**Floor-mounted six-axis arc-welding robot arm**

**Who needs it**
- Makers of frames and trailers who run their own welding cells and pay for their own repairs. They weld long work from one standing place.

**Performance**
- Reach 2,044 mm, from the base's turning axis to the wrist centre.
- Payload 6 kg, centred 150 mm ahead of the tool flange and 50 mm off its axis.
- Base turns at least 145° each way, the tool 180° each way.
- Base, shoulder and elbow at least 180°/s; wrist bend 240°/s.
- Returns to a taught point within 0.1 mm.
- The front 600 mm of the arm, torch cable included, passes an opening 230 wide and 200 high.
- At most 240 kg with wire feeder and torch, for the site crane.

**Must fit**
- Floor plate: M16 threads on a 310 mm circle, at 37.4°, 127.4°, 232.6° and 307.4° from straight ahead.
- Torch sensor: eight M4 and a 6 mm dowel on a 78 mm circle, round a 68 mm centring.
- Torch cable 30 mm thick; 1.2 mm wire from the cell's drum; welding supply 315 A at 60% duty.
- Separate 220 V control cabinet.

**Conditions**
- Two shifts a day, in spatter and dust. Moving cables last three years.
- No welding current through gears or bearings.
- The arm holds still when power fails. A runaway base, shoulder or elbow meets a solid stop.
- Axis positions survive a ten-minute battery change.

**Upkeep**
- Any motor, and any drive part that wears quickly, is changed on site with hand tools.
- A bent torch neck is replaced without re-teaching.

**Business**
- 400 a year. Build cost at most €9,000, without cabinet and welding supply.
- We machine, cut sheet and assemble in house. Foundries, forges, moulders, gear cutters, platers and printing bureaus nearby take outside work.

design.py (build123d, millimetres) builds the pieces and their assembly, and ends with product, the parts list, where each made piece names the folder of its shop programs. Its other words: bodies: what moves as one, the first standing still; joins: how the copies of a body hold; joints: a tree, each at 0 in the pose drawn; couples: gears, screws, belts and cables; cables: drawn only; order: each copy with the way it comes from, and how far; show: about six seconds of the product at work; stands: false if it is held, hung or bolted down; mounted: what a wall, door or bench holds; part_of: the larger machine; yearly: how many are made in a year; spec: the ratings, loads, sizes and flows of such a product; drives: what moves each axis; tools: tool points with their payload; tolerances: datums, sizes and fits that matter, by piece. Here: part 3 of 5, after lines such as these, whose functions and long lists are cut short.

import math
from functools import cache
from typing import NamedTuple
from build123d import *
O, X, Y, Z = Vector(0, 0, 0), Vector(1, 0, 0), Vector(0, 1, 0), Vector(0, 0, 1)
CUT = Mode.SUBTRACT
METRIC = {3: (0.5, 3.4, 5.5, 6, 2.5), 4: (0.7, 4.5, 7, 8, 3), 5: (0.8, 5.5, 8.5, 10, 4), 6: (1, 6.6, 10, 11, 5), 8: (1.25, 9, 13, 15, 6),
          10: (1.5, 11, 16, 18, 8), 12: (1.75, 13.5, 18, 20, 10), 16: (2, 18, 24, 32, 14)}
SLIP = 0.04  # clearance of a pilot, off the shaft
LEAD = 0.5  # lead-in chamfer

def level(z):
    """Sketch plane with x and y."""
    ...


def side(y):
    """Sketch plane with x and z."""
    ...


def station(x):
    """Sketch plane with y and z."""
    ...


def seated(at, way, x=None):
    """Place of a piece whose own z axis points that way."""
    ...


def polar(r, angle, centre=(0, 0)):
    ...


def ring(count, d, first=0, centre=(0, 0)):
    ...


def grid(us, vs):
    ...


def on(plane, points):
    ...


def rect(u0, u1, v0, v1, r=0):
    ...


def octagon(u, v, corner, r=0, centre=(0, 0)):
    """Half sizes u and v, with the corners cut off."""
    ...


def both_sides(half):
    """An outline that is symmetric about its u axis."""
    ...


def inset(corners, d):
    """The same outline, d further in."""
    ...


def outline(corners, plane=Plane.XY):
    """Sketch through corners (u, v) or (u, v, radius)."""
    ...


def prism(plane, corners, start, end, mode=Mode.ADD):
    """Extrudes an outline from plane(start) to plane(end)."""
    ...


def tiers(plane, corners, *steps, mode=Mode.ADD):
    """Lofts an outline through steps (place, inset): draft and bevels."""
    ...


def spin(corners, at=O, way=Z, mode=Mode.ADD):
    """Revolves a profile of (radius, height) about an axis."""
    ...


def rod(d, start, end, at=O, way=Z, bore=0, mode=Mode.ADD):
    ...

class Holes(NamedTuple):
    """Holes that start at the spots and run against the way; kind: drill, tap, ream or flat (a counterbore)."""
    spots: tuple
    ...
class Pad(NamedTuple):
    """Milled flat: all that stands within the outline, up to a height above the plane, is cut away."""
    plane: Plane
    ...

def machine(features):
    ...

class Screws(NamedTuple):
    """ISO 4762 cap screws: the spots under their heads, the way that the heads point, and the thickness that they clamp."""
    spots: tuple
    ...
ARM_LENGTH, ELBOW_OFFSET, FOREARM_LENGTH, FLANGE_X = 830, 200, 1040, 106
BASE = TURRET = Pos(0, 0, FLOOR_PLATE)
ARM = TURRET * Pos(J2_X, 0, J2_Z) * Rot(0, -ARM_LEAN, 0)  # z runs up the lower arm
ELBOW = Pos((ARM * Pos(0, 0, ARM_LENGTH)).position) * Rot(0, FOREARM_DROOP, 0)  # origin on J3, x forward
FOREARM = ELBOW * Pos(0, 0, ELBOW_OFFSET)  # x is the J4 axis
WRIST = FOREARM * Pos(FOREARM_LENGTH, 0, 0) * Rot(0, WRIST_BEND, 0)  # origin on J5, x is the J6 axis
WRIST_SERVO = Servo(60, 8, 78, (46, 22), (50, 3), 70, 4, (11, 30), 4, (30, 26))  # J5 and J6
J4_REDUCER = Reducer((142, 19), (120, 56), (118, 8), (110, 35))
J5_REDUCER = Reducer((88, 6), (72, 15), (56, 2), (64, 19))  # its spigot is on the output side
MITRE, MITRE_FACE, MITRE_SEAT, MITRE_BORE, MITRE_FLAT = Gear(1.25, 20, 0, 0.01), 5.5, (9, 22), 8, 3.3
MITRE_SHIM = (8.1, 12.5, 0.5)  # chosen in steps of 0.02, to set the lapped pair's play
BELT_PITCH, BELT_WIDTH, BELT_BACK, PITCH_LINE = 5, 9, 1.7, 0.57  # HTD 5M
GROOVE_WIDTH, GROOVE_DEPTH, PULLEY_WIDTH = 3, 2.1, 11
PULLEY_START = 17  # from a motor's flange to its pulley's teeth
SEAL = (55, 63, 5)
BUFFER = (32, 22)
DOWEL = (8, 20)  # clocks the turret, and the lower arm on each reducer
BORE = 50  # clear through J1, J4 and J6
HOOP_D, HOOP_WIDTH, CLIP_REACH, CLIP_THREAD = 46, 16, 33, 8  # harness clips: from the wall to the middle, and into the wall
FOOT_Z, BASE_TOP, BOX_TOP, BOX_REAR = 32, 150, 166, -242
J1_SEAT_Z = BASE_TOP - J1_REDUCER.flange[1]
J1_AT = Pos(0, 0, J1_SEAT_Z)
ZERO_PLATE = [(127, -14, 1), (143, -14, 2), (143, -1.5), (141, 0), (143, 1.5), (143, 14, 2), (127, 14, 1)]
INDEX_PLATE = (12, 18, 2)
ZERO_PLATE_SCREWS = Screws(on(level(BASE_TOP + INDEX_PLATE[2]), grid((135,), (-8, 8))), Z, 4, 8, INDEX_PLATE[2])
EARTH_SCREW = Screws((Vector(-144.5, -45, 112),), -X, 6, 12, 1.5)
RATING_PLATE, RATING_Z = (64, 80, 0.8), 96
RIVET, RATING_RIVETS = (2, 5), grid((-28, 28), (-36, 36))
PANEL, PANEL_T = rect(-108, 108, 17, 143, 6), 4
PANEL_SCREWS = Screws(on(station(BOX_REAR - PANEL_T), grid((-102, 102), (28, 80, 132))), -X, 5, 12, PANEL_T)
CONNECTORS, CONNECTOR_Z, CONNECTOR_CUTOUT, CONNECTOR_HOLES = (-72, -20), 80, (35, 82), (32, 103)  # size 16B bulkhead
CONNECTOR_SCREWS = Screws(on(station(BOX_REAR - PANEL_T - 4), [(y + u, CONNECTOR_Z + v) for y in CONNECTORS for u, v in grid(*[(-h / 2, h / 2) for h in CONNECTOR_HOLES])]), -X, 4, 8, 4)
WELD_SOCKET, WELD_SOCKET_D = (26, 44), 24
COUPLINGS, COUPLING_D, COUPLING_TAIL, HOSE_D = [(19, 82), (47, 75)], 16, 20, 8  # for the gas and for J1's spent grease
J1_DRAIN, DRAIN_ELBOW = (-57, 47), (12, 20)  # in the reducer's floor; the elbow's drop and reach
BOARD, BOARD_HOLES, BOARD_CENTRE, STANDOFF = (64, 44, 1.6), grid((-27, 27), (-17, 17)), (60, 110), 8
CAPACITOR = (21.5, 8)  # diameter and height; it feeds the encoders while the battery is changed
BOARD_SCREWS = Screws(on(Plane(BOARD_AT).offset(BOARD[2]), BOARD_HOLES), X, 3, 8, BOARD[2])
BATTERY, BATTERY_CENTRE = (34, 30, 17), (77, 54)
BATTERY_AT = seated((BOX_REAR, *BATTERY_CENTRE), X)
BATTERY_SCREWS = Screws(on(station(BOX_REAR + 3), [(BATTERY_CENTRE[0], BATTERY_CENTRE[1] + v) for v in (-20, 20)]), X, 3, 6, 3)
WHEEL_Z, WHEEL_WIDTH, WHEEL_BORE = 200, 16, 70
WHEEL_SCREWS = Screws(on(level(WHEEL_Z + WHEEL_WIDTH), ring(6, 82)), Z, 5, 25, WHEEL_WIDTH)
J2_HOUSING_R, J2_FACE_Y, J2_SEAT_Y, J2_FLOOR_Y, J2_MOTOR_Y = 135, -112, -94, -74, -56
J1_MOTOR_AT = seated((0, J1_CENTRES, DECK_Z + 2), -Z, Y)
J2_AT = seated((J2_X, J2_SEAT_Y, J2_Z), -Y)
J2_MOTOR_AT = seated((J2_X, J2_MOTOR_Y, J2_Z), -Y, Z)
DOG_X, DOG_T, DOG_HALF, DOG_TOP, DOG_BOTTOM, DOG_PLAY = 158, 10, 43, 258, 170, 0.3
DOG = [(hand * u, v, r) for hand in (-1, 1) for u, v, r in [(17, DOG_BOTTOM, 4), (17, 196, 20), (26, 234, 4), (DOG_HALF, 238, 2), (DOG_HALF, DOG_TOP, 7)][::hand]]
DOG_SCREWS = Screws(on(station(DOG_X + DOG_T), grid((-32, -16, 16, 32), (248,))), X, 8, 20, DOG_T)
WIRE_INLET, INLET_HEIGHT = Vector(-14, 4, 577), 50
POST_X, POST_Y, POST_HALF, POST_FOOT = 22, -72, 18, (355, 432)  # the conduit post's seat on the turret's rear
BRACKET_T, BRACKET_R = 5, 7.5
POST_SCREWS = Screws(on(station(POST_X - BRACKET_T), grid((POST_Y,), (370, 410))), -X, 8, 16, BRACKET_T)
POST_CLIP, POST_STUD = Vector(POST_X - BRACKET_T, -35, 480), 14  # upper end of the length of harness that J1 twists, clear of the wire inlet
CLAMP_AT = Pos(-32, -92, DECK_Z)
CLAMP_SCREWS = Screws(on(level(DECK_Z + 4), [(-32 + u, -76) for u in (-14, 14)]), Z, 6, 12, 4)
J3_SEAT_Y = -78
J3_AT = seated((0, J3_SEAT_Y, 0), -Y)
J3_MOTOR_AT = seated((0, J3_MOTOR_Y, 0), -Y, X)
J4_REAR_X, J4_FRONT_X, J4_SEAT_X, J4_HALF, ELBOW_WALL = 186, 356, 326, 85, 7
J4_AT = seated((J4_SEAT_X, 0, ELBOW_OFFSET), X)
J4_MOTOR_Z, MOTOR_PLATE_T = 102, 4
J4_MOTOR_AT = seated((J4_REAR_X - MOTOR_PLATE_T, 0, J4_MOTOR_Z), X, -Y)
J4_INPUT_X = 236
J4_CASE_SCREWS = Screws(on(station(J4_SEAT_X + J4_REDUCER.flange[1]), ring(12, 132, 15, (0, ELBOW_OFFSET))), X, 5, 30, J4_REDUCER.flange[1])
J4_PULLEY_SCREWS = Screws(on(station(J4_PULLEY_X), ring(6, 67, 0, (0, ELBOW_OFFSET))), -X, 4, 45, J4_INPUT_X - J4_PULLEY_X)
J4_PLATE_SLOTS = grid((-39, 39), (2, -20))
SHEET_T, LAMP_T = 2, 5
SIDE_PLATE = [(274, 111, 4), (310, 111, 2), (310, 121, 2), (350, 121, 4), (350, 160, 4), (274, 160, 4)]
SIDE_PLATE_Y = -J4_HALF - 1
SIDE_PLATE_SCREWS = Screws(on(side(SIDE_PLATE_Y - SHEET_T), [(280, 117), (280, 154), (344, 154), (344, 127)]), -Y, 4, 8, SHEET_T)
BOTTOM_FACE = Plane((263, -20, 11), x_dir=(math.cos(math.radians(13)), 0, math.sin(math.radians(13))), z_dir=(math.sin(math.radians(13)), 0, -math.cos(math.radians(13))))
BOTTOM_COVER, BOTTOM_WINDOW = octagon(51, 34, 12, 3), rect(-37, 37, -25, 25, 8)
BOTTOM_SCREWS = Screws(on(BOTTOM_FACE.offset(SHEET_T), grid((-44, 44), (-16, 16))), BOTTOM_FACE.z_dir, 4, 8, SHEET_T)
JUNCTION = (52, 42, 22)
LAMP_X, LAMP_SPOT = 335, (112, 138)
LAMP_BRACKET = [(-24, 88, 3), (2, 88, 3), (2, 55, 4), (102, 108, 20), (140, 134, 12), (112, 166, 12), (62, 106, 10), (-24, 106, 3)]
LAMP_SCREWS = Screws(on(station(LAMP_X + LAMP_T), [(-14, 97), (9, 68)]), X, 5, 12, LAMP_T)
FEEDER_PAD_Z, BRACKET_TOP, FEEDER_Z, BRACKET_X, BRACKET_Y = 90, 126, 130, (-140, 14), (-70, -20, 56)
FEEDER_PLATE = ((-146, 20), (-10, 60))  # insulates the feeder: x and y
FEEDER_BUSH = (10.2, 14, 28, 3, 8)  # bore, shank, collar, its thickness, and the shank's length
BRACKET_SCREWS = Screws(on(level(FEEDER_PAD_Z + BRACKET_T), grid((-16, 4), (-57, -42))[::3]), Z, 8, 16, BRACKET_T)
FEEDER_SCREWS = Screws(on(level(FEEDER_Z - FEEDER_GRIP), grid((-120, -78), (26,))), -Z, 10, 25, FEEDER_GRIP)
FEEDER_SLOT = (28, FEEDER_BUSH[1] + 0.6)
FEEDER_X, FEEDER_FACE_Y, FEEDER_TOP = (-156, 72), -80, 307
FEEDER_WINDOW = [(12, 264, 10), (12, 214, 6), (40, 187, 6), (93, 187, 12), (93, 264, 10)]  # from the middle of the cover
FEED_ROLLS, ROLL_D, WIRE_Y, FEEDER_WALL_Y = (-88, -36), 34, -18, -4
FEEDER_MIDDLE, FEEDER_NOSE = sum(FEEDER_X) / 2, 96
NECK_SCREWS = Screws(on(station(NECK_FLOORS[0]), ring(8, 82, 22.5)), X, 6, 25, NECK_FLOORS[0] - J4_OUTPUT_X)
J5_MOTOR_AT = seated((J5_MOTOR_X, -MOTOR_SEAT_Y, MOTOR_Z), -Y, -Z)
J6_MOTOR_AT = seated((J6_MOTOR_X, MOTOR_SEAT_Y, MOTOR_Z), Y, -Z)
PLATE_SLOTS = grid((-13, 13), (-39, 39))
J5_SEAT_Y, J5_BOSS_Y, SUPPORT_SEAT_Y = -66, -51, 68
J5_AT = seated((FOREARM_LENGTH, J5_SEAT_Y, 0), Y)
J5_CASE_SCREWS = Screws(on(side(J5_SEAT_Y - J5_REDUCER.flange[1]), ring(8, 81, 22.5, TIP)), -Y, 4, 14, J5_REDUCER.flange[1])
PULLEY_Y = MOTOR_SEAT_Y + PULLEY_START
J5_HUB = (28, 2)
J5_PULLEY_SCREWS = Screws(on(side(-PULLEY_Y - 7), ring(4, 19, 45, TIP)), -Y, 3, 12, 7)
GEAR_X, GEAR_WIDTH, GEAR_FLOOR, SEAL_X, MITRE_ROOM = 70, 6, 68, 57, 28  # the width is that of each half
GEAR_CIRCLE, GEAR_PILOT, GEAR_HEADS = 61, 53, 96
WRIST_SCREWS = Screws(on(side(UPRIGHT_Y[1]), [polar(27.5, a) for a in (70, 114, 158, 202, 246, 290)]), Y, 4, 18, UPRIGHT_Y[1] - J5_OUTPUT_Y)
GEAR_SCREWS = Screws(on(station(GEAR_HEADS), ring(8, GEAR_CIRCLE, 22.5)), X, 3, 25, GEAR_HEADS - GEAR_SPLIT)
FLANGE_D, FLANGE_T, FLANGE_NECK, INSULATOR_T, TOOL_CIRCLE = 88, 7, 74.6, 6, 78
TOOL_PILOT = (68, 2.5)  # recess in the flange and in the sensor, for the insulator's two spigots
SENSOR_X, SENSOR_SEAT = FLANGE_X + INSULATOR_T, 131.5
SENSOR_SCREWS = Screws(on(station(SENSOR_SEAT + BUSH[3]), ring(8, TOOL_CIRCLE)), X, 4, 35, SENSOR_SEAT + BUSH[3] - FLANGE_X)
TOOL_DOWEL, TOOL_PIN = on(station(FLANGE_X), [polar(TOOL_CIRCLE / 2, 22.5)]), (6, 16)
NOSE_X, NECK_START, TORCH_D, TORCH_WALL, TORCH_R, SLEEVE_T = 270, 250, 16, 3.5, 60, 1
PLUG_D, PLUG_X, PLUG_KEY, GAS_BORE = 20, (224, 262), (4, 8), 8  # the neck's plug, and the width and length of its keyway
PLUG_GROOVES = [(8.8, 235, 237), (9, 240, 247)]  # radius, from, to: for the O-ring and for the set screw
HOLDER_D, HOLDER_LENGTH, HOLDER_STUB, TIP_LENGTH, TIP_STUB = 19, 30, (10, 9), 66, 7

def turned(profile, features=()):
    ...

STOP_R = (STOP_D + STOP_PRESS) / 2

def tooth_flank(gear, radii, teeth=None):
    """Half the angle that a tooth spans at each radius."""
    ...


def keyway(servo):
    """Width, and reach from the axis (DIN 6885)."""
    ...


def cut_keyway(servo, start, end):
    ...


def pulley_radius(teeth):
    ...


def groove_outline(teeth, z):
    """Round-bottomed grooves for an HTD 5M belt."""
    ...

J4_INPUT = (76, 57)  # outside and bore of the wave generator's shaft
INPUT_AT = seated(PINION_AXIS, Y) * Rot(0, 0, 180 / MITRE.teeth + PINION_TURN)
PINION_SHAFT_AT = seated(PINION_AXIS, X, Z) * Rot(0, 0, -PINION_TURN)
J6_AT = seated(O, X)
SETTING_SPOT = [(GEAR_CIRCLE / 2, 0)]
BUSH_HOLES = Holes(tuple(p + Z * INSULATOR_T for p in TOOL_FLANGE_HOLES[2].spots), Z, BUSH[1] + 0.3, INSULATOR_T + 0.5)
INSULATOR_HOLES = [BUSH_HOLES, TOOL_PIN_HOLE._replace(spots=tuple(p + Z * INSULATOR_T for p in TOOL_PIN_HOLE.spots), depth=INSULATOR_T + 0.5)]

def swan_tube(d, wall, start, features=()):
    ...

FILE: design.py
def grooved(profile, grooves, features):
    with BuildPart() as part:
        spin(profile)
        for r, start, end in grooves:
            spin(rect(r, r + 3, start, end), mode=CUT)
        machine(features)
    return part.part


PLUG_R = (PLUG_D - SLIP) / 2
NECK_PLUG = [(GAS_BORE / 2, PLUG_X[0]), (PLUG_R - 0.7, PLUG_X[0]), (PLUG_R, PLUG_X[0] + 0.7), (PLUG_R, PLUG_X[1]), (TORCH_D / 2 + 0.05, PLUG_X[1]), (TORCH_D / 2 + 0.05, NECK_START), (GAS_BORE / 2, NECK_START)]
PLUG_KEYWAY = Pad(level(PLUG_X[0] + PLUG_KEY[1]), -Z, rect(-13, -6.5, -PLUG_KEY[0] / 2, PLUG_KEY[0] / 2, PLUG_KEY[0] / 2), PLUG_KEY[1])


def make_neck_plug():
    """Its keyway lies in the plane of the neck's bends, so that a new neck seats one way only."""
    return grooved(NECK_PLUG, PLUG_GROOVES, [PLUG_KEYWAY])


DIFFUSER_R, GAS_Z = 7.5, 19
TIP_HOLDER = [(2.5, -HOLDER_STUB[1]), (HOLDER_STUB[0] / 2 - 0.6, -HOLDER_STUB[1]), (HOLDER_STUB[0] / 2, 0.6 - HOLDER_STUB[1]), (HOLDER_STUB[0] / 2, 0), (HOLDER_D / 2 + 1, 0), (HOLDER_D / 2 + 1, 3),
              (HOLDER_D / 2, 3), (HOLDER_D / 2, 16), (DIFFUSER_R, 17), (DIFFUSER_R, HOLDER_LENGTH - 1), (DIFFUSER_R - 1, HOLDER_LENGTH), (2.5, HOLDER_LENGTH)]
HOLDER_GROOVES = [(4.2, -2, 0), (8.3, 12, 14)]  # the thread's relief, and the groove of the ring that grips the nozzle
TIP_THREAD = Holes((Z * HOLDER_LENGTH,), Z, 6, TIP_STUB + 2, "tap")
GAS_HOLES = [Holes((way * DIFFUSER_R + Z * GAS_Z,), way, 3, 6) for way in (X, Y, -X, -Y)]


def make_tip_holder():
    """M10 x 1 into the neck and M6 for the contact tip; the nozzle slips on up to the collar, and the four gas holes lie ahead of its seat."""
    return grooved(TIP_HOLDER, HOLDER_GROOVES, [TIP_THREAD, *GAS_HOLES])


# ================================================================ sheet pieces
def sheet(corners, thickness, holes=(), windows=()):
    """holes: (points, diameter); windows: outlines."""
    with BuildPart() as part:
        prism(level, corners, 0, thickness)
        for window in windows:
            prism(level, window, 0, thickness, CUT)
        for points, d in holes:
            with Locations(*[(*tuple(p)[:2], thickness) for p in points]):
                Hole(d / 2)
    return part.part


def clear_holes(screws, place):
    return screws.within(place).spots, METRIC[screws.size][1]


PANEL_AT = station(BOX_REAR - PANEL_T).location
PANEL_TAPS = [Holes(tuple(Vector(p.X, p.Y, PANEL_T) for p in s.within(PANEL_AT).spots), Z, s.size, PANEL_T + 2, "tap") for s in (CONNECTOR_SCREWS, BATTERY_SCREWS)]
PANEL_STANDOFFS = Holes(tuple(Vector(p.X, p.Y, PANEL_T) for p in BOARD_SCREWS.within(PANEL_AT).spots), Z, 4.2, PANEL_T + 1)


def panel_blank():
    cutouts = [rect(y - CONNECTOR_CUTOUT[0] / 2, y + CONNECTOR_CUTOUT[0] / 2, CONNECTOR_Z - CONNECTOR_CUTOUT[1] / 2, CONNECTOR_Z + CONNECTOR_CUTOUT[1] / 2, 2) for y in CONNECTORS]
    return sheet(PANEL, PANEL_T, [clear_holes(PANEL_SCREWS, PANEL_AT), ([WELD_SOCKET], WELD_SOCKET_D + 0.4), (COUPLINGS, COUPLING_D + 0.4)], cutouts)


def make_connector_plate():
    with BuildPart() as part:
        add(panel_blank())
        machine([*PANEL_TAPS, PANEL_STANDOFFS])
    return part.part


def make_clamp_ring():
    """Presses the J6 bearing's inner ring against the tool flange."""
    with BuildPart() as part:
        rod(FLANGE_NECK, 0, SHEET_T, bore=GEAR_PILOT + 0.4)
        with Locations(*[(p.Y, p.Z) for p in GEAR_SCREWS.spots], *SETTING_SPOT):
            Hole(METRIC[3][1] / 2)
    return part.part


def make_rating_plate():
    return sheet(rect(-RATING_PLATE[0] / 2, RATING_PLATE[0] / 2, -RATING_PLATE[1] / 2, RATING_PLATE[1] / 2, 4), RATING_PLATE[2], [(RATING_RIVETS, RIVET[0] + 0.4)])


def make_index_plate():
    """The notch is the zero mark."""
    u, v = INDEX_PLATE[0] / 2, INDEX_PLATE[1] / 2
    return sheet([(-u, -v, 1), (u, -v, 1), (u, -1.5), (u - 2, 0), (u, 1.5), (u, v, 1), (-u, v, 1)], INDEX_PLATE[2])


def make_zero_plate():
    """J1's fixed mark."""
    return sheet(ZERO_PLATE, INDEX_PLATE[2], [clear_holes(ZERO_PLATE_SCREWS, Location())])


DOG_AT = station(DOG_X).location
DOG_HOLES = DOG_SCREWS.within(DOG_AT).clear()


def make_stop_dog():
    with BuildPart() as part:
        add(sheet(DOG, DOG_T))
        machine([DOG_HOLES])
    return part.part


SIDE_PLATE_AT = side(SIDE_PLATE_Y).location


def make_side_plate():
    return sheet(SIDE_PLATE, SHEET_T, [clear_holes(SIDE_PLATE_SCREWS, SIDE_PLATE_AT)])


JUNCTION_SCREWS = Screws(on(BOTTOM_FACE.offset(SHEET_T), [(-14, 0), (14, 0)]), BOTTOM_FACE.z_dir, 3, 8, SHEET_T)


def make_bottom_cover():
    return sheet(BOTTOM_COVER, SHEET_T, [clear_holes(s, BOTTOM_FACE.location) for s in (BOTTOM_SCREWS, JUNCTION_SCREWS)])


LAMP_BRACKET_AT = station(LAMP_X).location


def make_lamp_bracket():
    return sheet(LAMP_BRACKET, LAMP_T, [clear_holes(LAMP_SCREWS, LAMP_BRACKET_AT), ([LAMP_SPOT], 22.4)])


J4_PLATE, WRIST_PLATE = (rect(-46, 46, -35, 32, 4), J4_PLATE_SLOTS), (octagon(31, 47, 11, 3), PLATE_SLOTS)
MOTOR_PLATE_TAPS = Holes(on(level(MOTOR_PLATE_T), ring(4, WRIST_SERVO.circle, 45)), Z, WRIST_SERVO.screw, MOTOR_PLATE_T + 2, "tap")


def motor_plate(corners, slots, features=()):
    """The slots run along y, and tension the belt."""
    with BuildPart() as part:
        add(sheet(corners, MOTOR_PLATE_T, [([(0, 0)], WRIST_SERVO.pilot[0] + 0.3)]))
        machine(features)
        with BuildSketch():
            with Locations(*slots):
                SlotOverall(7.5, METRIC[4][1], rotation=90)
        extrude(amount=MOTOR_PLATE_T, mode=CUT)
    return part.part


def make_j4_motor_plate():
    return motor_plate(*J4_PLATE, [MOTOR_PLATE_TAPS])


def make_wrist_motor_plate():
    return motor_plate(*WRIST_PLATE, [MOTOR_PLATE_TAPS])


def make_feeder_bracket():
    """A Z of 5 mm plate; the slots let the feeder slide back until the torch cable is taut."""
    near, web, far = BRACKET_Y
    t, r, low, high = BRACKET_T, BRACKET_R, FEEDER_PAD_Z, BRACKET_TOP
    with BuildPart() as part:
        prism(station, [(near, low), (web + t, low, r + t), (web + t, high - t, r), (far, high - t), (far, high), (web, high, r + t), (web, low + t, r), (near, low + t)], *BRACKET_X)
        machine([BRACKET_SCREWS.clear()])
        with BuildSketch(level(high)):
            with Locations(*[(p.X, p.Y) for p in FEEDER_SCREWS.spots]):
                SlotOverall(*FEEDER_SLOT)
        extrude(amount=-t, mode=CUT)
    return part.part


FEEDER_PLATE_HOLES = Holes(FEEDER_SCREWS.tapped().spots, Z, FEEDER_BUSH[1] + 0.5, FEEDER_Z - BRACKET_TOP + 0.5)


def make_feeder_insulator():
    """Lies between the live feeder and its earthed bracket."""
    with BuildPart() as part:
        prism(level, rect(*FEEDER_PLATE[0], *FEEDER_PLATE[1]), BRACKET_TOP, FEEDER_Z)
        machine([FEEDER_PLATE_HOLES])
    return part.part


POST_BEND, POST_END = WIRE_INLET.Z - BRACKET_T - BRACKET_R, WIRE_INLET.X - POST_HALF


def post_outline(top):
    (near, far), (left, right) = ((y - POST_HALF, y + POST_HALF) for y in (POST_Y, WIRE_INLET.Y))
    return [(near, POST_FOOT[0], 4), (far, POST_FOOT[0], 4), (far, POST_FOOT[1] - 12, 20), (right, 530, 20), (right, top), (left, top), (left, 542, 20), (near, POST_FOOT[1], 20)]


def make_conduit_post():
    """Holds the wire inlet and the J1 harness above the turret."""
    t, r, top = BRACKET_T, BRACKET_R, WIRE_INLET.Z
    with BuildPart() as part:
        prism(station, post_outline(POST_BEND), POST_X - t, POST_X)
        prism(side, [(POST_X, POST_BEND), (POST_X, top, r + t), (POST_END, top), (POST_END, top - t), (POST_X - t, top - t, r), (POST_X - t, POST_BEND)], WIRE_INLET.Y - POST_HALF, WIRE_INLET.Y + POST_HALF)
        machine([POST_SCREWS.clear(), Holes((POST_CLIP,), -X, METRIC[8][1], t, "flat"), Holes((WIRE_INLET,), Z, COUPLING_D + 0.4, t, "flat")])
    return part.part


def make_battery_board():
    return sheet(rect(-BOARD[0] / 2, BOARD[0] / 2, -BOARD[1] / 2, BOARD[1] / 2, 2), BOARD[2], [(BOARD_HOLES, 3.2)])


# ================================================================ bought: standard parts
def hex_socket(key, z, depth):
    extrude(outline(ring(6, key / math.cos(math.pi / 6)), level(z)), amount=-depth, mode=CUT)


@cache
def make_cap_screw(size, length):
    pitch, _, head, _, key = METRIC[size]
    with BuildPart() as part:
        spin([(0, -length), (size / 2 - pitch / 2, -length), (size / 2, pitch / 2 - length), (size / 2, 0), (head / 2, 0), (head / 2, 0.9 * size), (head / 2 - 0.1 * size, size), (0, size)])
        hex_socket(key, size, 0.55 * size)
    return part.part


def make_set_screw(size, length):
    with BuildPart() as part:
        spin([(0, -length), (0.38 * size, -length), (size / 2, 0.12 * size - length), (size / 2, 0), (0, 0)])
        hex_socket(size / 2, 0, 0.39 * length)
    return part.part


def make_pin(d, length):
    return turned([(0, 0), (0.42 * d, 0), (d / 2, 0.1 * d), (d / 2, length - 0.1 * d), (0.42 * d, length), (0, length)])


def make_ring(bore, d, height):
    """Washers and standoffs."""
    return turned(rect(bore / 2, d / 2, 0, height))


def make_stud(d, length):
    return turned(rect(0, d / 2, -length, 0))


def make_nut(thread, key, height):
    with BuildPart() as part:
        prism(level, ring(6, key / math.cos(math.pi / 6)), 0, height)
        Hole(thread / 2)
    return part.part


def make_o_ring(seat):
    """2 mm cord, two millimetres outside its seat."""
    with BuildPart() as part:
        Torus(seat / 2 + 2, 1)
    return part.part


def make_small_o_ring(groove):
    """1.5 mm cord, round the floor of its groove."""
    with BuildPart() as part:
        Torus(groove[0] + 0.7, 0.75)
    return part.part


def make_bush(sizes):
    """Insulating collar bush; z = 0 is the top of the collar."""
    bore, shank, collar, t, length = sizes
    return turned([(bore / 2, -t - length), (shank / 2, -t - length), (shank / 2, -t), (collar / 2, -t), (collar / 2, 0), (bore / 2, 0)])


def make_drive_rivet():
    """ISO 8746."""
    d, length = RIVET
    return turned([(0, -length), (d / 2, -length), (d / 2, 0), (0.9 * d, 0), (0.9 * d, 0.6 * d, 0.55 * d), (0, 0.6 * d)])


def o_ring_groove(seat):
    rod(seat + 6.7, -1.5, 1.5, bore=seat + 1.3, mode=CUT)


def make_inner_ring(bearing):
    bore, d, width = bearing
    return make_ring(bore, bore + 0.32 * (d - bore), width)


def make_outer_ring(bearing):
    bore, d, width = bearing
    return make_ring(bore + 0.32 * (d - bore) + 0.4, d, width)


def make_lip_seal():
    bore, d, width = SEAL
    return turned([(bore / 2 - 0.2, 3.6), (bore / 2 + 0.8, 1.5), (bore / 2 + 0.8, 0), (d / 2, 0), (d / 2, width), (d / 2 - 1.2, width), (d / 2 - 1.2, 1.4), (bore / 2 + 1.6, 1.4), (bore / 2 + 1.2, 4.6), (bore / 2 + 0.4, 4.6)])


def make_cap_seal():
    r = MITRE_ROOM / 2
    return turned([(0, 0), (r, 0), (r, 4), (r - 1.5, 4), (r - 1.5, 1.5), (0, 1.5)])


def make_buffer():
    return turned([(STOP_R, 0), (BUFFER[0] / 2, 0), (BUFFER[0] / 2, BUFFER[1], 2), (STOP_R, BUFFER[1])])


def make_warning_plate():
    """Calls for the arm's lock before the motor, and its brake, come out."""
    return sheet(rect(-25, 25, -18, 18, 3), 0.5)


def make_eye_bolt():
    """DIN 580 M10."""
    with BuildPart() as part:
        spin([(0, -17), (5, -17), (5, 0), (12.5, 0), (12.5, 3), (8, 8), (0, 8)])
        with Locations(Pos(0, 0, 22.5) * Rot(0, 90, 0)):
            Torus(17.5, 5)
    return part.part


def make_grease_nipple():
    """DIN 71412 A."""
    with BuildPart() as part:
        prism(level, ring(6, 12.7), 0, 4)
        spin([(0, -6), (4, -6), (4, 4), (2.4, 6), (2.4, 8), (3.3, 10, 2), (1.8, 13), (0, 13)])
        Hole(1)
    return part.part


# ================================================================ bought: servo motors
SHAFT_THREAD = 19  # DIN 332 centre, M8


def servo_stations(servo):
    """z of the magnets' two ends and of the brake's two ends; the journal's diameter."""
    front = -servo.plate - 6
    back = front - servo.rotor[1]
    return front, back, back - 0.12 * servo.length, 5 - servo.length, servo.shaft[0] + 3


@cache
def make_motor_stator(servo):
    """Ribbed frame with its windings, flange and power socket."""
    half, body, notch = servo.flange / 2, servo.flange / 2 - 1, servo.circle / math.sqrt(8) - METRIC[servo.screw][2] / 2 - 2
    front, back, brake, rear, journal = servo_stations(servo)
    fin, socket = servo.flange / 50, servo.power_socket[0]
    fins = [(body - depth, notch - (k + step) * fin) for k in (1, 4, 7) for depth, step in ((0, 0), (2 * fin, 0), (2 * fin, 2), (0, 2))]
    flank = [(notch, -notch, 4 * fin), (body, -notch), *[(u, -v) for u, v in fins], *fins[::-1], (body, notch)]
    with BuildPart() as part:
        prism(level, rect(-half, half, -half, half, half / 8), -servo.plate, 0)
        prism(level, [(*polar(math.hypot(*c[:2]), math.degrees(math.atan2(c[1], c[0])) + turn), *c[2:]) for turn in (0, 90, 180, 270) for c in flank], -servo.length, -servo.plate)
        spin([(0, 0), ((servo.pilot[0] - SLIP) / 2, 0), ((servo.pilot[0] - SLIP) / 2, servo.pilot[1] - LEAD), (servo.pilot[0] / 2 - LEAD, servo.pilot[1]), (0, servo.pilot[1])])
        if servo.flange > 60:
            tiers(station, rect(-0.22 * servo.flange, 0.22 * servo.flange, -0.58 * servo.length, -servo.plate - 4, 5), (body - 3 * fin, 0), (0.66 * servo.flange, 0), (0.67 * servo.flange, 1.5))
            rod(0.13 * servo.flange, socket.Z, -0.57 * servo.length, X * socket.X)
            o_ring_groove(servo.pilot[0] + 2)
        else:
            prism(level, rect(half - 7, half, socket.Y - 6, socket.Y + 8, 1), socket.Z - 6, 1 - servo.length)
        rod(servo.rotor[0] + 1, back - 3, front + 2, mode=CUT)
        rod(servo.rotor[0] + 8, rear, brake, mode=CUT)
        rod(journal + 0.06, -servo.length, servo.pilot[1], mode=CUT)
        with PolarLocations(servo.circle / 2, 4, 45):
            Hole(METRIC[servo.screw][1] / 2, servo.plate)
    return part.part


@cache
def make_motor_rotor(servo):
    front, back, _, _, journal = servo_stations(servo)
    (d, length), tail, magnets = servo.shaft, 6 - servo.length - servo.cap[1], servo.rotor[0] / 2
    width, reach = keyway(servo)
    with BuildPart() as part:
        spin([(0, tail), (3, tail), (3, -servo.length), (journal / 2, -servo.length), (journal / 2, back), (magnets, back), (magnets, front), (journal / 2, front),
              (journal / 2, servo.pilot[1] + 3), (d / 2, servo.pilot[1] + 3), (d / 2, length - LEAD), (d / 2 - LEAD, length), (0, length)])
        prism(level, rect(0, reach - 0.2, -width / 2, width / 2), servo.pilot[1] + 6, length - 2)
        if servo.flange > 60:
            machine([Holes((Z * length,), Z, 8, SHAFT_THREAD, "tap")])
    return part.part


@cache
def make_motor_brake(servo):
    _, _, brake, rear, journal = servo_stations(servo)
    r = servo.rotor[0] / 2 + 4
    return turned([(journal / 2 + 0.2, rear), (r, rear), (r, brake), (journal / 2 + 3, brake), (journal / 2 + 3, brake - 4), (journal / 2 + 0.2, brake - 4)])


@cache
def make_motor_encoder(servo):
    r, rear, socket = servo.cap[0] / 2, -servo.length - servo.cap[1], servo.encoder_socket[0]
    with BuildPart() as part:
        spin([(0, rear), (r, rear, 4), (r, -servo.length), (3.2, -servo.length), (3.2, rear + 5), (0, rear + 5)])
        rod(servo.cap[0] / 5, -10, 0, socket, X)
    return part.part


# ================================================================ bought: reducers inside
def reducer_radii(reducer):
    """Radius of the output, and section of the main bearings."""
    return reducer.output[0] / 2, round(reducer.output[0] / 22)


def reducer_outside(reducer):
    """From the spigot's end to the barrel's."""
    (flange, t), (spigot, depth), (barrel, height) = reducer[:3]
    return [(spigot / 2 - LEAD, -depth), ((spigot - SLIP) / 2, LEAD - depth), ((spigot - SLIP) / 2, 0), (flange / 2, 0), (flange / 2, t - 1), (flange / 2 - 1, t), (barrel / 2, t),
            (barrel / 2, t + height - 1), (barrel / 2 - 1, t + height)]


def output_pilot(reducer):
    r, top = (reducer.output[0] - SLIP) / 2, reducer.output[1]
    return [(r, top - LEAD), (r - LEAD, top)]


J1_SEAL_Z = -26


def make_cycloid_case(reducer, screws, floor=False):
    (r, _), (_, low, high), outside = reducer_radii(reducer), reducer.stack, reducer_outside(reducer)
    with BuildPart() as part:
        spin([*outside, (r + 0.3, outside[-1][1]), (r + 0.3, high), (r - 3, high), (r - 3, low), (r + 0.3, low), (r + 0.3, outside[0][1])])
        with BuildSketch(level(low)):
            with PolarLocations(r - 3, 40):
                Circle(2)
        extrude(amount=high - low)
        if floor:
            spin([(SEAL[1] / 2, J1_SEAL_Z), (r + 8, J1_SEAL_Z), (r + 8, outside[0][1]), (SEAL[1] / 2, outside[0][1])])
            rod(8, J1_SEAL_Z, outside[0][1], Vector(J1_DRAIN), mode=CUT)
        o_ring_groove(reducer.spigot[0])
        machine([screws.clear()])
    return part.part


def make_cycloid_output(reducer, screws, dowel=None):
    """Output flange and hold flange, joined by three posts."""
    (r, section), (bottom, low, high), bore = reducer_radii(reducer), reducer.stack, reducer.bore / 2
    race, top = r - section - 0.03, reducer.output[1]
    with BuildPart() as part:
        spin([(bore, high), (race, high), (race, high + section + 0.05), (r - SLIP / 2, high + section + 0.05), *output_pilot(reducer), (bore, top)])
        spin([(bore, bottom), (r - 1, bottom), (r - 1, low - section - 0.05), (race, low - section - 0.05), (race, low), (bore, low)])
        for spot in on(level(0), ring(3, reducer.cranks, 30)):
            rod(0.36 * r, low, high, spot)
        for spot in on(level(0), ring(3, reducer.cranks, 90)):
            rod(0.16 * r + 0.06, bottom, high + 6, spot, mode=CUT)
        machine([screws.tapped()])
        if dowel:
            rod(DOWEL[0], -DOWEL[1] / 2, 0, dowel, mode=CUT)
    return part.part


def make_main_bearing(reducer):
    r, section = reducer_radii(reducer)
    return make_ring(2 * (r - section), 2 * r + 0.6, section)


def make_cycloid_disc(reducer):
    """39 lobes against 40 pins."""
    (r, _), (_, low, high) = reducer_radii(reducer), reducer.stack
    with BuildPart() as part:
        with BuildSketch():
            with BuildLine():
                Spline([polar(r - 5.3 - 2 * (k % 2), k * 180 / 39) for k in range(78)], periodic=True)
            make_face()
            Circle(reducer.bore / 2 + 0.5, mode=CUT)
            for first, radius in ((30, 0.18 * r + 1.5), (90, 0.08 * r + 0.03)):
                with PolarLocations(reducer.cranks / 2, 3, first):
                    Circle(radius, mode=CUT)
        extrude(amount=(high - low) / 2 - 0.55)
    return part.part


def make_crank(reducer):
    """With its planet gear, drawn without teeth."""
    r, (bottom, _, high) = reducer_radii(reducer)[0], reducer.stack
    planet = (reducer.cranks - reducer.bore) / 2 + 0.7
    return turned([(0, bottom - 6.5), (planet, bottom - 6.5), (planet, bottom - 0.5), (0.08 * r, bottom - 0.5), (0.08 * r, high + 5.9), (0, high + 5.9)])


def make_input_gear(reducer, servo, flange_z):
    """Keyed to the shaft of the motor, whose flange lies at flange_z."""
    start, end = flange_z + servo.pilot[1] + 3, flange_z + servo.shaft[1]
    with BuildPart() as part:
        rod(reducer.bore - 2, start, reducer.stack[2] + 1)
        spin([(0, start), (servo.shaft[0] / 2 + LEAD, start), (servo.shaft[0] / 2, start + LEAD), (servo.shaft[0] / 2, end), (0, end)], mode=CUT)
        cut_keyway(servo, start, end)
        Hole(METRIC[8][1] / 2)
    return part.part


def make_centre_sleeve():
    """Hollow input of the J1 reducer."""
    r, seat = WHEEL_BORE / 2 - SLIP / 2, WHEEL_Z - J1_SEAT_Z
    return turned([(29, -19), (r, -19), (r, seat - 12), (46, seat - 12), (46, seat), (r, seat), (r, seat + 8 - LEAD), (r - LEAD, seat + 8), (29, seat + 8)], [WHEEL_SCREWS.within(J1_AT).tapped()])


def make_j4_circular_spline():
    outside, r = reducer_outside(J4_REDUCER), J4_REDUCER.output[0] / 2
    return turned([*outside, (r + 0.2, 27), (r + 0.2, 20), (r + 3, 20), (r + 3, 10), (r + 0.2, 10), (r + 0.2, 3), (52, 3), (52, -25), (49.3, -25), (49.3, -41), (52, -41), (52, -47),
                   (J4_INPUT[0] / 2 + 0.03, -47), (J4_INPUT[0] / 2 + 0.03, outside[0][1])], [J4_CASE_SCREWS.within(J4_AT).clear()])


def make_j4_flexspline():
    """With the crossed roller bearing's inner ring."""
    r, bore = J4_REDUCER.output[0] / 2, J4_INPUT[1] / 2
    return turned([(bore, 4), (48, 4), (48, -40), (49, -40), (49, 4), (r - SLIP / 2, 4), (r - SLIP / 2, 10.04), (r + 2.96, 10.04), (r + 2.96, 19.96), (r - SLIP / 2, 19.96), *output_pilot(J4_REDUCER),
                   (bore, J4_REDUCER.output[1])], [NECK_SCREWS.within(J4_AT * Pos(0, -ELBOW_OFFSET, 0)).tapped()])

def make_j4_wave_generator():
    r, end = (J4_INPUT[0] - SLIP) / 2, J4_INPUT_X - J4_SEAT_X
    return turned([(J4_INPUT[1] / 2, end), (r - LEAD, end), (r, end + LEAD), (r, -46.9), (40, -46.9), (40, -38), (47.9, -38), (47.9, -27), (32, -27), (32, 3.9), (J4_INPUT[1] / 2, 3.9)],
                  [J4_PULLEY_SCREWS.within(J4_AT).tapped()])


def make_j5_circular_spline():
    (flange, t), (spigot, depth), (barrel, height), (output, _) = J5_REDUCER[:4]
    r, hub = output / 2, J5_HUB[0] / 2
    return turned([(hub + 0.03, -t - height), (barrel / 2, -t - height), (barrel / 2, -t), (flange / 2, -t), (flange / 2, 0), ((spigot - SLIP) / 2, 0), ((spigot - SLIP) / 2, depth - LEAD), (spigot / 2 - LEAD, depth),
                   (r + 0.2, depth), (r + 0.2, 13), (r + 1.5, 13), (r + 1.5, 10), (r + 0.2, 10), (r + 0.2, 8), (27, 8), (27, 3), (25.3, 3), (25.3, -4.5), (hub + 0.03, -4.5)], [J5_CASE_SCREWS.within(J5_AT).clear()])


J5_OUTPUT_AT = seated(Y * J5_SEAT_Y, Y)


def make_j5_flexspline():
    r = (J5_REDUCER.output[0] - SLIP) / 2
    return turned([(0, 8.5), (24.3, 8.5), (24.3, -4), (25, -4), (25, 8.5), (r, 8.5), (r, 10.04), (r + 1.48, 10.04), (r + 1.48, 12.96), (r, 12.96), *output_pilot(J5_REDUCER), (0, J5_REDUCER.output[1])],
                  [WRIST_SCREWS.within(J5_OUTPUT_AT).tapped()])


def make_j5_wave_generator():
    r, end = (J5_HUB[0] - SLIP) / 2, -PULLEY_Y - J5_SEAT_Y
    return turned([(0, end), (r - LEAD, end), (r, end + LEAD), (r, -4.4), (17, -4.4), (17, -3), (24.2, -3), (24.2, 3), (6, 3), (6, 8.4), (0, 8.4)], [J5_PULLEY_SCREWS.within(J5_AT).tapped()])


# ================================================================ bought: belts, pulleys and mitre gears
HUB_START, HUB_SCREW_Z = 6, 12


def pulley_screw(servo):
    return seated((keyway(servo)[1] + 3.8, 0, HUB_SCREW_Z), X)


def make_motor_pulley(teeth, servo):
    """Flanged; z = 0 is the motor's flange."""
    r, bore, hub, end = pulley_radius(teeth), servo.shaft[0] / 2, servo.shaft[0], PULLEY_START + PULLEY_WIDTH
    with BuildPart() as part:
        spin([(bore, HUB_START), (hub, HUB_START), (hub, PULLEY_START - 1), (r + 2.5, PULLEY_START - 1), (r + 2.5, PULLEY_START), (r, PULLEY_START), (r, end), (bore, end)])
        extrude(groove_outline(teeth, PULLEY_START), amount=PULLEY_WIDTH, mode=CUT)
        rod(2 * r + 5, end, end + 1, bore=2 * bore)
        cut_keyway(servo, 0, end + 1)
        rod(4, bore, hub, Z * HUB_SCREW_Z, X, mode=CUT)
    return part.part


def make_belt(teeth, small, large):
    """Round the two pulleys' centres, drawn without its teeth."""
    (r, big), way = map(pulley_radius, teeth), Vector(large) - Vector(small)
    heading, spread = math.degrees(math.atan2(way.Y, way.X)), math.degrees(math.acos((r - big) / way.length))
    with BuildPart() as part:
        with BuildSketch():
            for grown, mode in ((BELT_BACK, Mode.ADD), (0, CUT)):
                near, far = ([polar(radius + grown, heading + a, centre) for a in (spread, middle, -spread)] for radius, centre, middle in ((r, small, 180), (big, large, 0)))
                add(Face(Wire([Edge.make_three_point_arc(*near), Edge.make_line(near[2], far[2]), Edge.make_three_point_arc(*far[::-1]), Edge.make_line(far[0], near[0])])), mode=mode)
        extrude(amount=BELT_WIDTH)
    return part.part


def make_mitre_gear():
    """Straight teeth; z = 0 is the apex of the cone."""
    cone, slope, toe, heel = MITRE.module * MITRE.teeth / math.sqrt(2), math.sqrt(0.5), MITRE_SEAT[0], MITRE_SEAT[1] - MITRE_SHIM[2]
    radii = [cone + MITRE.module * h for h in (-1.5, -0.7, -0.2, 0.3, 0.7, 1)]
    flank = [(r * math.cos(a), r * math.sin(a)) for r, a in zip(radii, tooth_flank(MITRE, radii, MITRE.teeth / slope))]
    back = [Vector(u * slope, v, 2 * cone * slope - u * slope) for u, v in both_sides(flank)]
    tooth = Solid.make_loft([Wire.make_polygon([p * size for p in back]) for size in (1, 1 - MITRE_FACE / cone)], True)
    with BuildPart() as part:
        spin([(0, toe), (7.5, toe), (11.3, 13.5), (8, 16.9), (8, heel - 1), (6.25, heel - 1), (6.25, heel), (0, heel)])
        with PolarLocations(0, MITRE.teeth):
            add(tooth)
        with BuildSketch():
            Circle(MITRE_BORE / 2)
            split(bisect_by=station(MITRE_FLAT), keep=Keep.BOTTOM)
        extrude(amount=heel - 1.5, mode=CUT)
        rod(MITRE_BORE, heel - 1.5, heel, mode=CUT)
    return part.part


# ================================================================ bought: connectors and electrics
def make_bulkhead():
    """Size 16B housing with its insert and two locking levers."""
    with BuildPart() as part:
        prism(level, rect(-22.5, 22.5, -56.5, 56.5, 4), 0, 4)
        prism(level, rect(-21, 21, -46.5, 46.5, 5), 4, 29)
        prism(level, rect(-17, 17, -39, 39, 2), -12, 0)
        for v in (-28, 28):
            rod(24, -24.5, 24.5, Vector(0, v, 46), X)
            prism(station, rect(v - 6, v + 6, 14, 46), -24.5, 24.5)
        prism(level, rect(-22, 22, -50, 50), 29, 60, CUT)
        with Locations(*on(level(4), grid(*[(-h / 2, h / 2) for h in CONNECTOR_HOLES]))):
            Hole(METRIC[4][1] / 2)
    return part.part


def make_hood():
    with BuildPart() as part:
        prism(station, [(-47, 29), (47, 29), (47, 84, 6), (38, 112, 6), (-44, 112, 6), (-47, 84)], -22, 22)
        chamfer(part.faces().filter_by(Axis.X).edges().filter_by(lambda e: e.center().Z > 30), 2)
    return part.part


def make_weld_socket():
    """50-70 panel socket with its terminal stud."""
    return turned([(0, -40), (5, -40), (5, -24), (WELD_SOCKET_D / 2, -24), (WELD_SOCKET_D / 2, 0), (17, 0), (16, 20), (6.5, 20), (6.5, -6), (0, -6)])


def make_coupling():
    """Bulkhead push-in union; the hose goes 16 into each end."""
    with BuildPart() as part:
        prism(level, ring(6, 21.9), 0, 6)
        spin([(0, -COUPLING_TAIL), (COUPLING_D / 2, -COUPLING_TAIL), (COUPLING_D / 2, 6), (7.5, 6), (7.5, COUPLING_TAIL), (0, COUPLING_TAIL)])
        Hole(HOSE_D / 2 - 1)
        for way in (Z, -Z):
            rod(HOSE_D, COUPLING_TAIL - 16, COUPLING_TAIL, O, way, mode=CUT)
    return part.part


def make_blanking_plug():
    return turned([(0, -16), (HOSE_D / 2, -16), (HOSE_D / 2, 4), (6, 4), (6, 14), (0, 14)])


def make_drain_elbow():
    """Push-in elbow; z = 0 is its seat, and the hose leaves along x."""
    drop, reach = DRAIN_ELBOW
    with BuildPart() as part:
        prism(level, ring(6, 15), 0, 4)
        spin([(0, -6), (4, -6), (4, 4), (6, 4), (6, drop + 7, 2), (0, drop + 7)])
        rod(13, 0, reach, Z * drop, X)
        rod(5, -6, drop + 3, mode=CUT)
        spin([(0, 0), (2, 0), (2, 7), (HOSE_D / 2, 7), (HOSE_D / 2, reach), (0, reach)], Z * drop, X, CUT)
    return part.part


def make_wire_inlet():
    """All plastic: the conduit from the wire drum plugs in below, the robot's own above."""
    with BuildPart() as part:
        prism(level, ring(6, 25.4), 0, 7)
        spin([(0, -COUPLING_TAIL), (COUPLING_D / 2, -COUPLING_TAIL), (COUPLING_D / 2, 18), (11, 18), (11, INLET_HEIGHT, 3), (0, INLET_HEIGHT)])
        Hole(1.5)
        for way, mouth in ((Z, INLET_HEIGHT), (-Z, COUPLING_TAIL)):
            rod(10, mouth - 16, mouth, O, way, mode=CUT)
    return part.part


def make_grommet():
    return turned([(8.7, -14), (9.6, -14), (10, -13), (10, 0), (12, 0), (12, 2), (8.7, 2)])


def make_battery_pack():
    with BuildPart() as part:
        prism(level, rect(-BATTERY[0] / 2, BATTERY[0] / 2, -BATTERY[1] / 2, BATTERY[1] / 2, 3), 0, BATTERY[2])
        prism(level, rect(-6, 6, -24, 24, 3), 0, BATTERY_SCREWS.grip)
        machine([BATTERY_SCREWS.within(BATTERY_AT).clear()])
    return part.part


def make_capacitor():
    return turned(rect(0, CAPACITOR[0] / 2, 0, CAPACITOR[1]))


def make_junction():
    with BuildPart() as part:
        prism(level, rect(-JUNCTION[0] / 2, JUNCTION[0] / 2, -JUNCTION[1] / 2, JUNCTION[1] / 2, 3), -JUNCTION[2], 0)
        machine([JUNCTION_SCREWS.within(BOTTOM_FACE.location).tapped()])
    return part.part


def make_lamp():
    """22 mm panel lamp."""
    return turned([(0, -36), (11, -36), (11, 0), (15, 0), (15, 5), (13, 6), (12, 16, 6), (0, 17)])


HOOP_Z = 44


def make_harness_clamp():
    with BuildPart() as part:
        rod(HOOP_D + 8, -8, 8, Z * HOOP_Z, Y)
        prism(side, rect(-8, 8, 0, HOOP_Z), -8, 8)
        prism(level, rect(-22, 22, -8, 23, 3), 0, CLAMP_SCREWS.grip)
        rod(HOOP_D, -9, 9, Z * HOOP_Z, Y, mode=CUT)
        machine([CLAMP_SCREWS.within(CLAMP_AT).clear()])
    return part.part


def make_harness_clip(stud=CLIP_THREAD):
    """Lined clip on an M8 stud; z = 0 is the wall, and the harness runs along x."""
    with BuildPart() as part:
        rod(HOOP_D + 8, -HOOP_WIDTH / 2, HOOP_WIDTH / 2, Z * CLIP_REACH, X, bore=HOOP_D)
        spin([(0, -stud), (4, -stud), (4, 0), (6.5, 0), (6.5, 8), (0, 8)])
    return part.part


def make_post_clip():
    """Its longer stud passes through the conduit post and takes a nut."""
    return make_harness_clip(POST_STUD)


LUG_LENGTH = 18


def make_earth_lug():
    """Toothed ring terminal; its barrel points along x."""
    with BuildPart() as part:
        rod(12, 0, EARTH_SCREW.grip)
        prism(level, rect(4, 11, -2.5, 2.5), 0, EARTH_SCREW.grip)
        rod(5, 9, LUG_LENGTH, Z * 2.7, X)
        Hole(3.2)
    return part.part


# ================================================================ bought: wire feeder, in the elbow's coordinates
WIRE = Vector(0, WIRE_Y, ELBOW_OFFSET)
FEEDER_FLOOR, FEEDER_BEVEL, FEEDER_BACK = FEEDER_Z + 4, 22, 56
FEED_MOTOR = Vector(sum(FEED_ROLLS) / 2, 0, ELBOW_OFFSET - 14)
VALVE, GAS_INLET, HINGES = Vector(48, 18, 152), Vector(FEEDER_X[0], 46, 143), (-112, 50)
FEED_MOTOR_SCREWS = Screws(on(side(FEEDER_WALL_Y - 5), grid((FEED_MOTOR.X,), (FEED_MOTOR.Z - 22, FEED_MOTOR.Z + 22))), -Y, 5, 16, 9)
VALVE_SCREWS = Screws(on(level(FEEDER_Z), grid((VALVE.X - 9, VALVE.X + 9), (VALVE.Y + 8,))), -Z, 4, 10, FEEDER_FLOOR - FEEDER_Z)
HINGE_SCREWS = Screws(on(level(FEEDER_TOP + 4), [(x + u, -19) for x in HINGES for u in (-9, 9)]), Z, 4, 10, 4)


def make_feeder_box():
    """Middle wall and motor box, with the hinges."""
    rear, front = FEEDER_X[0] + 2, FEEDER_X[1] - 2
    with BuildPart() as part:
        prism(level, rect(rear, front, FEEDER_WALL_Y, FEEDER_BACK, 2), FEEDER_Z, FEEDER_TOP - 2)
        prism(level, rect(rear + 2, front - 2, FEEDER_WALL_Y + 4, FEEDER_BACK - 2), FEEDER_FLOOR, FEEDER_TOP - 4, CUT)
        prism(station, rect(FEEDER_WALL_Y + 4, 46, FEEDER_FLOOR, 176), front - 3, front, CUT)
        for x in HINGES:
            prism(level, rect(x - 17, x + 17, -26, 14, 3), FEEDER_TOP, FEEDER_TOP + 4)
            prism(level, rect(x - 17, x + 17, FEEDER_WALL_Y, 14, 3), FEEDER_TOP - 2, FEEDER_TOP)
            rod(10, x - 17, x + 17, Vector(0, -5, FEEDER_TOP + 5.5), X)
        for spot in FEEDER_SCREWS.tapped().spots:
            rod(22, 0, 21, spot)
        for spot in on(station(front), [(12, 280), (12, 250), (44, 280), (44, 250)]):
            spin([(0, 0), (3.5, 0), (3.5, 2, 1.5), (0, 2)], spot, X)
        rod(HOSE_D + 2, 0, 5, GAS_INLET, X, mode=CUT)
        machine([FEEDER_SCREWS.tapped(), FEED_MOTOR_SCREWS.clear(), HINGE_SCREWS.clear(), VALVE_SCREWS.clear()])
    return part.part


LATCH_CUTOUT = rect(FEEDER_MIDDLE - 11, FEEDER_MIDDLE + 11, 163, 205, 2)


def feeder_window(hand):
    return [(FEEDER_MIDDLE + hand * u, v, r) for u, v, r in FEEDER_WINDOW]


def make_feeder_cover():
    section = [(FEEDER_FACE_Y, FEEDER_Z + 1), (FEEDER_FACE_Y, FEEDER_TOP - FEEDER_BEVEL, 3), (FEEDER_FACE_Y + FEEDER_BEVEL, FEEDER_TOP, 3), (FEEDER_WALL_Y - 2, FEEDER_TOP), (FEEDER_WALL_Y - 2, FEEDER_Z + 1)]
    with BuildPart() as part:
        prism(station, section, *FEEDER_X)
        prism(station, inset(section, 1.5), FEEDER_X[0] + 1.5, FEEDER_X[1] - 1.5, CUT)
        prism(station, rect(FEEDER_FACE_Y + 24, 0, FEEDER_Z + 2.5, FEEDER_TOP - 1.5), FEEDER_X[0] + 1.5, FEEDER_X[1] - 1.5, CUT)
        prism(station, [(FEEDER_FACE_Y + 8, FEEDER_FLOOR), (FEEDER_FACE_Y + 8, 240), (-50, 262), (-50, 274), (0, 274), (0, FEEDER_FLOOR)], 0, FEEDER_X[1], CUT)
        prism(station, rect(WIRE_Y - 16, 0, ELBOW_OFFSET - 18, ELBOW_OFFSET + 18), FEEDER_X[0], 0, CUT)
        for hand in (1, -1):
            prism(side, feeder_window(hand), FEEDER_FACE_Y, FEEDER_FACE_Y + 1.5, CUT)
        prism(side, rect(FEEDER_X[0] + 6, FEEDER_X[1] - 6, 173, 174), FEEDER_FACE_Y, FEEDER_FACE_Y + 0.6, CUT)
        prism(side, LATCH_CUTOUT, FEEDER_FACE_Y, FEEDER_FACE_Y + 1.5, CUT)
        for spot in HINGE_SCREWS.spots:
            rod(9, -12, -5, spot, bore=4)
            rod(4, -6, 0, spot, mode=CUT)
    return part.part


def make_feeder_panes():
    with BuildPart() as part:
        prism(side, rect(FEEDER_X[0] + 12, FEEDER_X[1] - 12, 180, 272, 4), FEEDER_FACE_Y + 1.5, FEEDER_FACE_Y + 3.5)
    return part.part


def make_feeder_latch():
    with BuildPart() as part:
        prism(side, rect(FEEDER_MIDDLE - 15, FEEDER_MIDDLE + 15, 160, 208, 2), FEEDER_FACE_Y - 3, FEEDER_FACE_Y)
        prism(side, LATCH_CUTOUT, FEEDER_FACE_Y, FEEDER_FACE_Y + 1.5)
        prism(side, rect(FEEDER_MIDDLE - 9, FEEDER_MIDDLE + 9, 184, 202, 1), FEEDER_FACE_Y - 3, FEEDER_FACE_Y - 1, CUT)
    return part.part


def make_feeder_drive():
    """Plate with four rolls, two pressure arms and the wire guides."""
    wall, face = FEEDER_WALL_Y, FEEDER_WALL_Y - 5
    with BuildPart() as part:
        prism(side, rect(-132, 40, 156, 256, 8), face, wall)
        for x, hand in zip(FEED_ROLLS, (-1, 1)):
            for dz in (-1, 1):
                spin([(0, -face), (ROLL_D / 2 - 0.5, -face), (ROLL_D / 2 - 0.5, 24), (9, 24), (9, 31, 2), (0, 31)], Vector(x, 0, ELBOW_OFFSET + dz * ROLL_D / 2), -Y)
            post = x + hand * 30 + 36 * (hand > 0)
            prism(side, rect(*sorted((x - hand * 12, post + hand * 8)), 236, 246, 3), -28, face)
            spin([(0, 214), (4, 214), (4, 247), (11, 247), (11, 274, 2), (0, 274)], Vector(post, WIRE_Y, 0))
        for start, end in ((FEEDER_X[0] - 8, FEED_ROLLS[0] - 20), (FEED_ROLLS[1] + 20, 44)):
            rod(20, start, end, WIRE, X)
        prism(station, rect(WIRE_Y - 17, face, ELBOW_OFFSET - 22, ELBOW_OFFSET + 18, 4), 18, 44)
        rod(3, FEEDER_X[0] - 8, 44, WIRE, X, mode=CUT)
        machine([FEED_MOTOR_SCREWS.clear()])
    return part.part


def make_feeder_connector():
    """Central torch connector."""
    with BuildPart() as part:
        spin([(1.5, 44), (11, 44), (11, 60), (14, 60), (14, 70), (10, 70), (10, 78), (16, 78), (16, FEEDER_NOSE), (1.5, FEEDER_NOSE)], WIRE, X)
        prism(station, rect(FEEDER_WALL_Y, 0, ELBOW_OFFSET - 20, ELBOW_OFFSET + 20), 44, 70, CUT)
    return part.part


def make_feeder_motor():
    with BuildPart() as part:
        rod(64, 0, 53, FEED_MOTOR, Y)
        rod(50, 0, 102, Vector(FEED_MOTOR.X, 27, FEED_MOTOR.Z + 10), Z)
        machine([FEED_MOTOR_SCREWS.tapped()])
    return part.part


def make_gas_valve():
    with BuildPart() as part:
        prism(level, rect(VALVE.X - 14, VALVE.X + 14, VALVE.Y - 14, VALVE.Y + 14, 3), FEEDER_FLOOR, VALVE.Z + 16)
        rod(16, -24, 28, VALVE - Z * 6, X)
        machine([VALVE_SCREWS.tapped()])
    return part.part


# ================================================================ bought: collision sensor and contact tip, about the J6 axis
SENSOR_JOINT, SENSOR_THREAD, BOOT = 156, (64, 12), (184, 222)
SOCKET_D, SOCKET_X, NOSE_SPIGOT = 36, 214, (44, 196)
NECK_LOCK = Holes((Vector(SOCKET_D / 2, 0, sum(PLUG_GROOVES[1][1:]) / 2),), X, 6, (SOCKET_D - PLUG_D) / 2 + 1, "flat")
HEAD_WAY = Vector(polar(1, -22.5))
HEAD_LOCK = Holes((HEAD_WAY * 44.5 + Z * (SENSOR_JOINT - SENSOR_THREAD[1] / 2),), HEAD_WAY, 5, 15.5, "flat")  # pins the head's thread


def make_sensor_base():
    recess, floor = SENSOR_X + TOOL_PILOT[1], SENSOR_JOINT - SENSOR_THREAD[1] - 3
    with BuildPart() as part:
        spin([(BORE / 2, recess), (TOOL_PILOT[0] / 2, recess), (TOOL_PILOT[0] / 2, SENSOR_X), (45, SENSOR_X), (46, SENSOR_X + 1), (46, SENSOR_SEAT - 1), (44.5, SENSOR_SEAT),
              (44.5, 143), (43.8, 143.7), (44.5, 144.4), (44.5, SENSOR_JOINT), (SENSOR_THREAD[0] / 2, SENSOR_JOINT), (SENSOR_THREAD[0] / 2, floor), (BORE / 2, floor)])
        with BuildSketch(level(SENSOR_SEAT)):
            with PolarLocations(TOOL_CIRCLE / 2 + 4, len(SENSOR_SCREWS.spots)):
                SlotOverall(18, 10)
        extrude(amount=SENSOR_JOINT - SENSOR_SEAT, mode=CUT)
        machine([SENSOR_SCREWS.within(J6_AT).clear()._replace(d=BUSH_HOLES.d), INSULATOR_HOLES[1]._replace(way=-Z, d=TOOL_PIN[0] + 0.02), HEAD_LOCK])
    return part.part


def make_sensor_head():
    """Sprung seat with the switch."""
    r, bore, start = SENSOR_THREAD[0] / 2, NOSE_SPIGOT[0] / 2, SENSOR_JOINT - SENSOR_THREAD[1]
    adjuster = Vector(polar(1, 202.5))
    return turned([(bore, start), (r, start), (r, SENSOR_JOINT), (44, SENSOR_JOINT), (44, 165), (45, 166), (45, BOOT[0]), (38, BOOT[0]), (38, 204), (28, 206), (28, BOOT[1]), (bore, BOOT[1])],
                  [HEAD_LOCK, Holes((adjuster * 45 + Z * 172,), adjuster, 5, 4)])


def make_sensor_nose():
    """Insulates the live socket from the sensor's body."""
    (spigot, start), mouth = NOSE_SPIGOT, PLUG_D / 2 + 0.5
    with BuildPart() as part:
        spin([(SOCKET_D / 2, start), (spigot / 2, start), (spigot / 2, BOOT[1]), (31, BOOT[1]), (31, 250, 12), (19, NOSE_X, 3), (mouth, NOSE_X), (mouth, PLUG_X[1]), (SOCKET_D / 2, PLUG_X[1])])
        for spot in on(level(0), ring(8, 68, 22.5)):
            rod(8, BOOT[1] + 6, NOSE_X, spot, mode=CUT)
        rod(NECK_LOCK.d + 1, -2, 14, NECK_LOCK.spots[0], X, mode=CUT)
    return part.part


def make_sensor_socket():
    """Takes current and gas from the torch cable to the neck's plug, which its key clocks."""
    half, (_, start, end) = (PLUG_KEY[0] - SLIP / 2) / 2, PLUG_GROOVES[1]
    with BuildPart() as part:
        spin([(GAS_BORE / 2, SOCKET_X), (SOCKET_D / 2, SOCKET_X), (SOCKET_D / 2, PLUG_X[1]), (PLUG_D / 2 + LEAD, PLUG_X[1]), (PLUG_D / 2, PLUG_X[1] - 1.5), (PLUG_D / 2, PLUG_X[0]), (GAS_BORE / 2, PLUG_X[0])])
        prism(level, rect(-13, -7, -half, half, 1.8), PLUG_X[0], PLUG_X[0] + PLUG_KEY[1] - 1)
        spin([(PLUG_D / 2, start - 2), (PLUG_D / 2 + 0.7, start), (PLUG_D / 2 + 0.7, end), (PLUG_D / 2, end + 2)], mode=CUT)  # lets the O-ring past the set screw's hole
        machine([NECK_LOCK])
    return part.part


def make_neck_sleeve():
    return swan_tube(TORCH_D + 2 * SLEEVE_T, SLEEVE_T, PLUG_X[1])


def make_sensor_boot():
    return turned([(38, BOOT[0]), (43, BOOT[0]), (43.5, 200, 6), (42, 213, 5), (33, 217), (33, BOOT[1]), (28, BOOT[1]), (28, 216), (39, 210), (40, 192), (38, 192)])


def make_contact_tip():
    return turned([(0.7, -TIP_STUB), (3, -TIP_STUB), (3, 0), (4, 0), (4, 22), (2, TIP_LENGTH), (0.7, TIP_LENGTH)])


# ================================================================ places
J1_MOTOR, J2_MOTOR, J3_MOTOR = TURRET * J1_MOTOR_AT, TURRET * J2_MOTOR_AT, ELBOW * J3_MOTOR_AT
J4_MOTOR, J5_MOTOR, J6_MOTOR = ELBOW * J4_MOTOR_AT, FOREARM * J5_MOTOR_AT, FOREARM * J6_MOTOR_AT
WRIST_MOTORS = (J5_MOTOR, J6_MOTOR)
J2_OUTPUT_AT, J3_OUTPUT_AT = seated(Y * J2_SEAT_Y, -Y), seated((0, J3_SEAT_Y, ARM_LENGTH), -Y)
J1_UNIT, J2_UNIT, J3_UNIT = BASE * J1_AT, TURRET * J2_AT, ELBOW * J3_AT
J2_OUTPUT, J3_OUTPUT, J4_UNIT, J6 = ARM * J2_OUTPUT_AT, ARM * J3_OUTPUT_AT, ELBOW * J4_AT, WRIST * J6_AT
MITRE_SHAFTS = (WRIST * INPUT_AT, WRIST * PINION_SHAFT_AT)
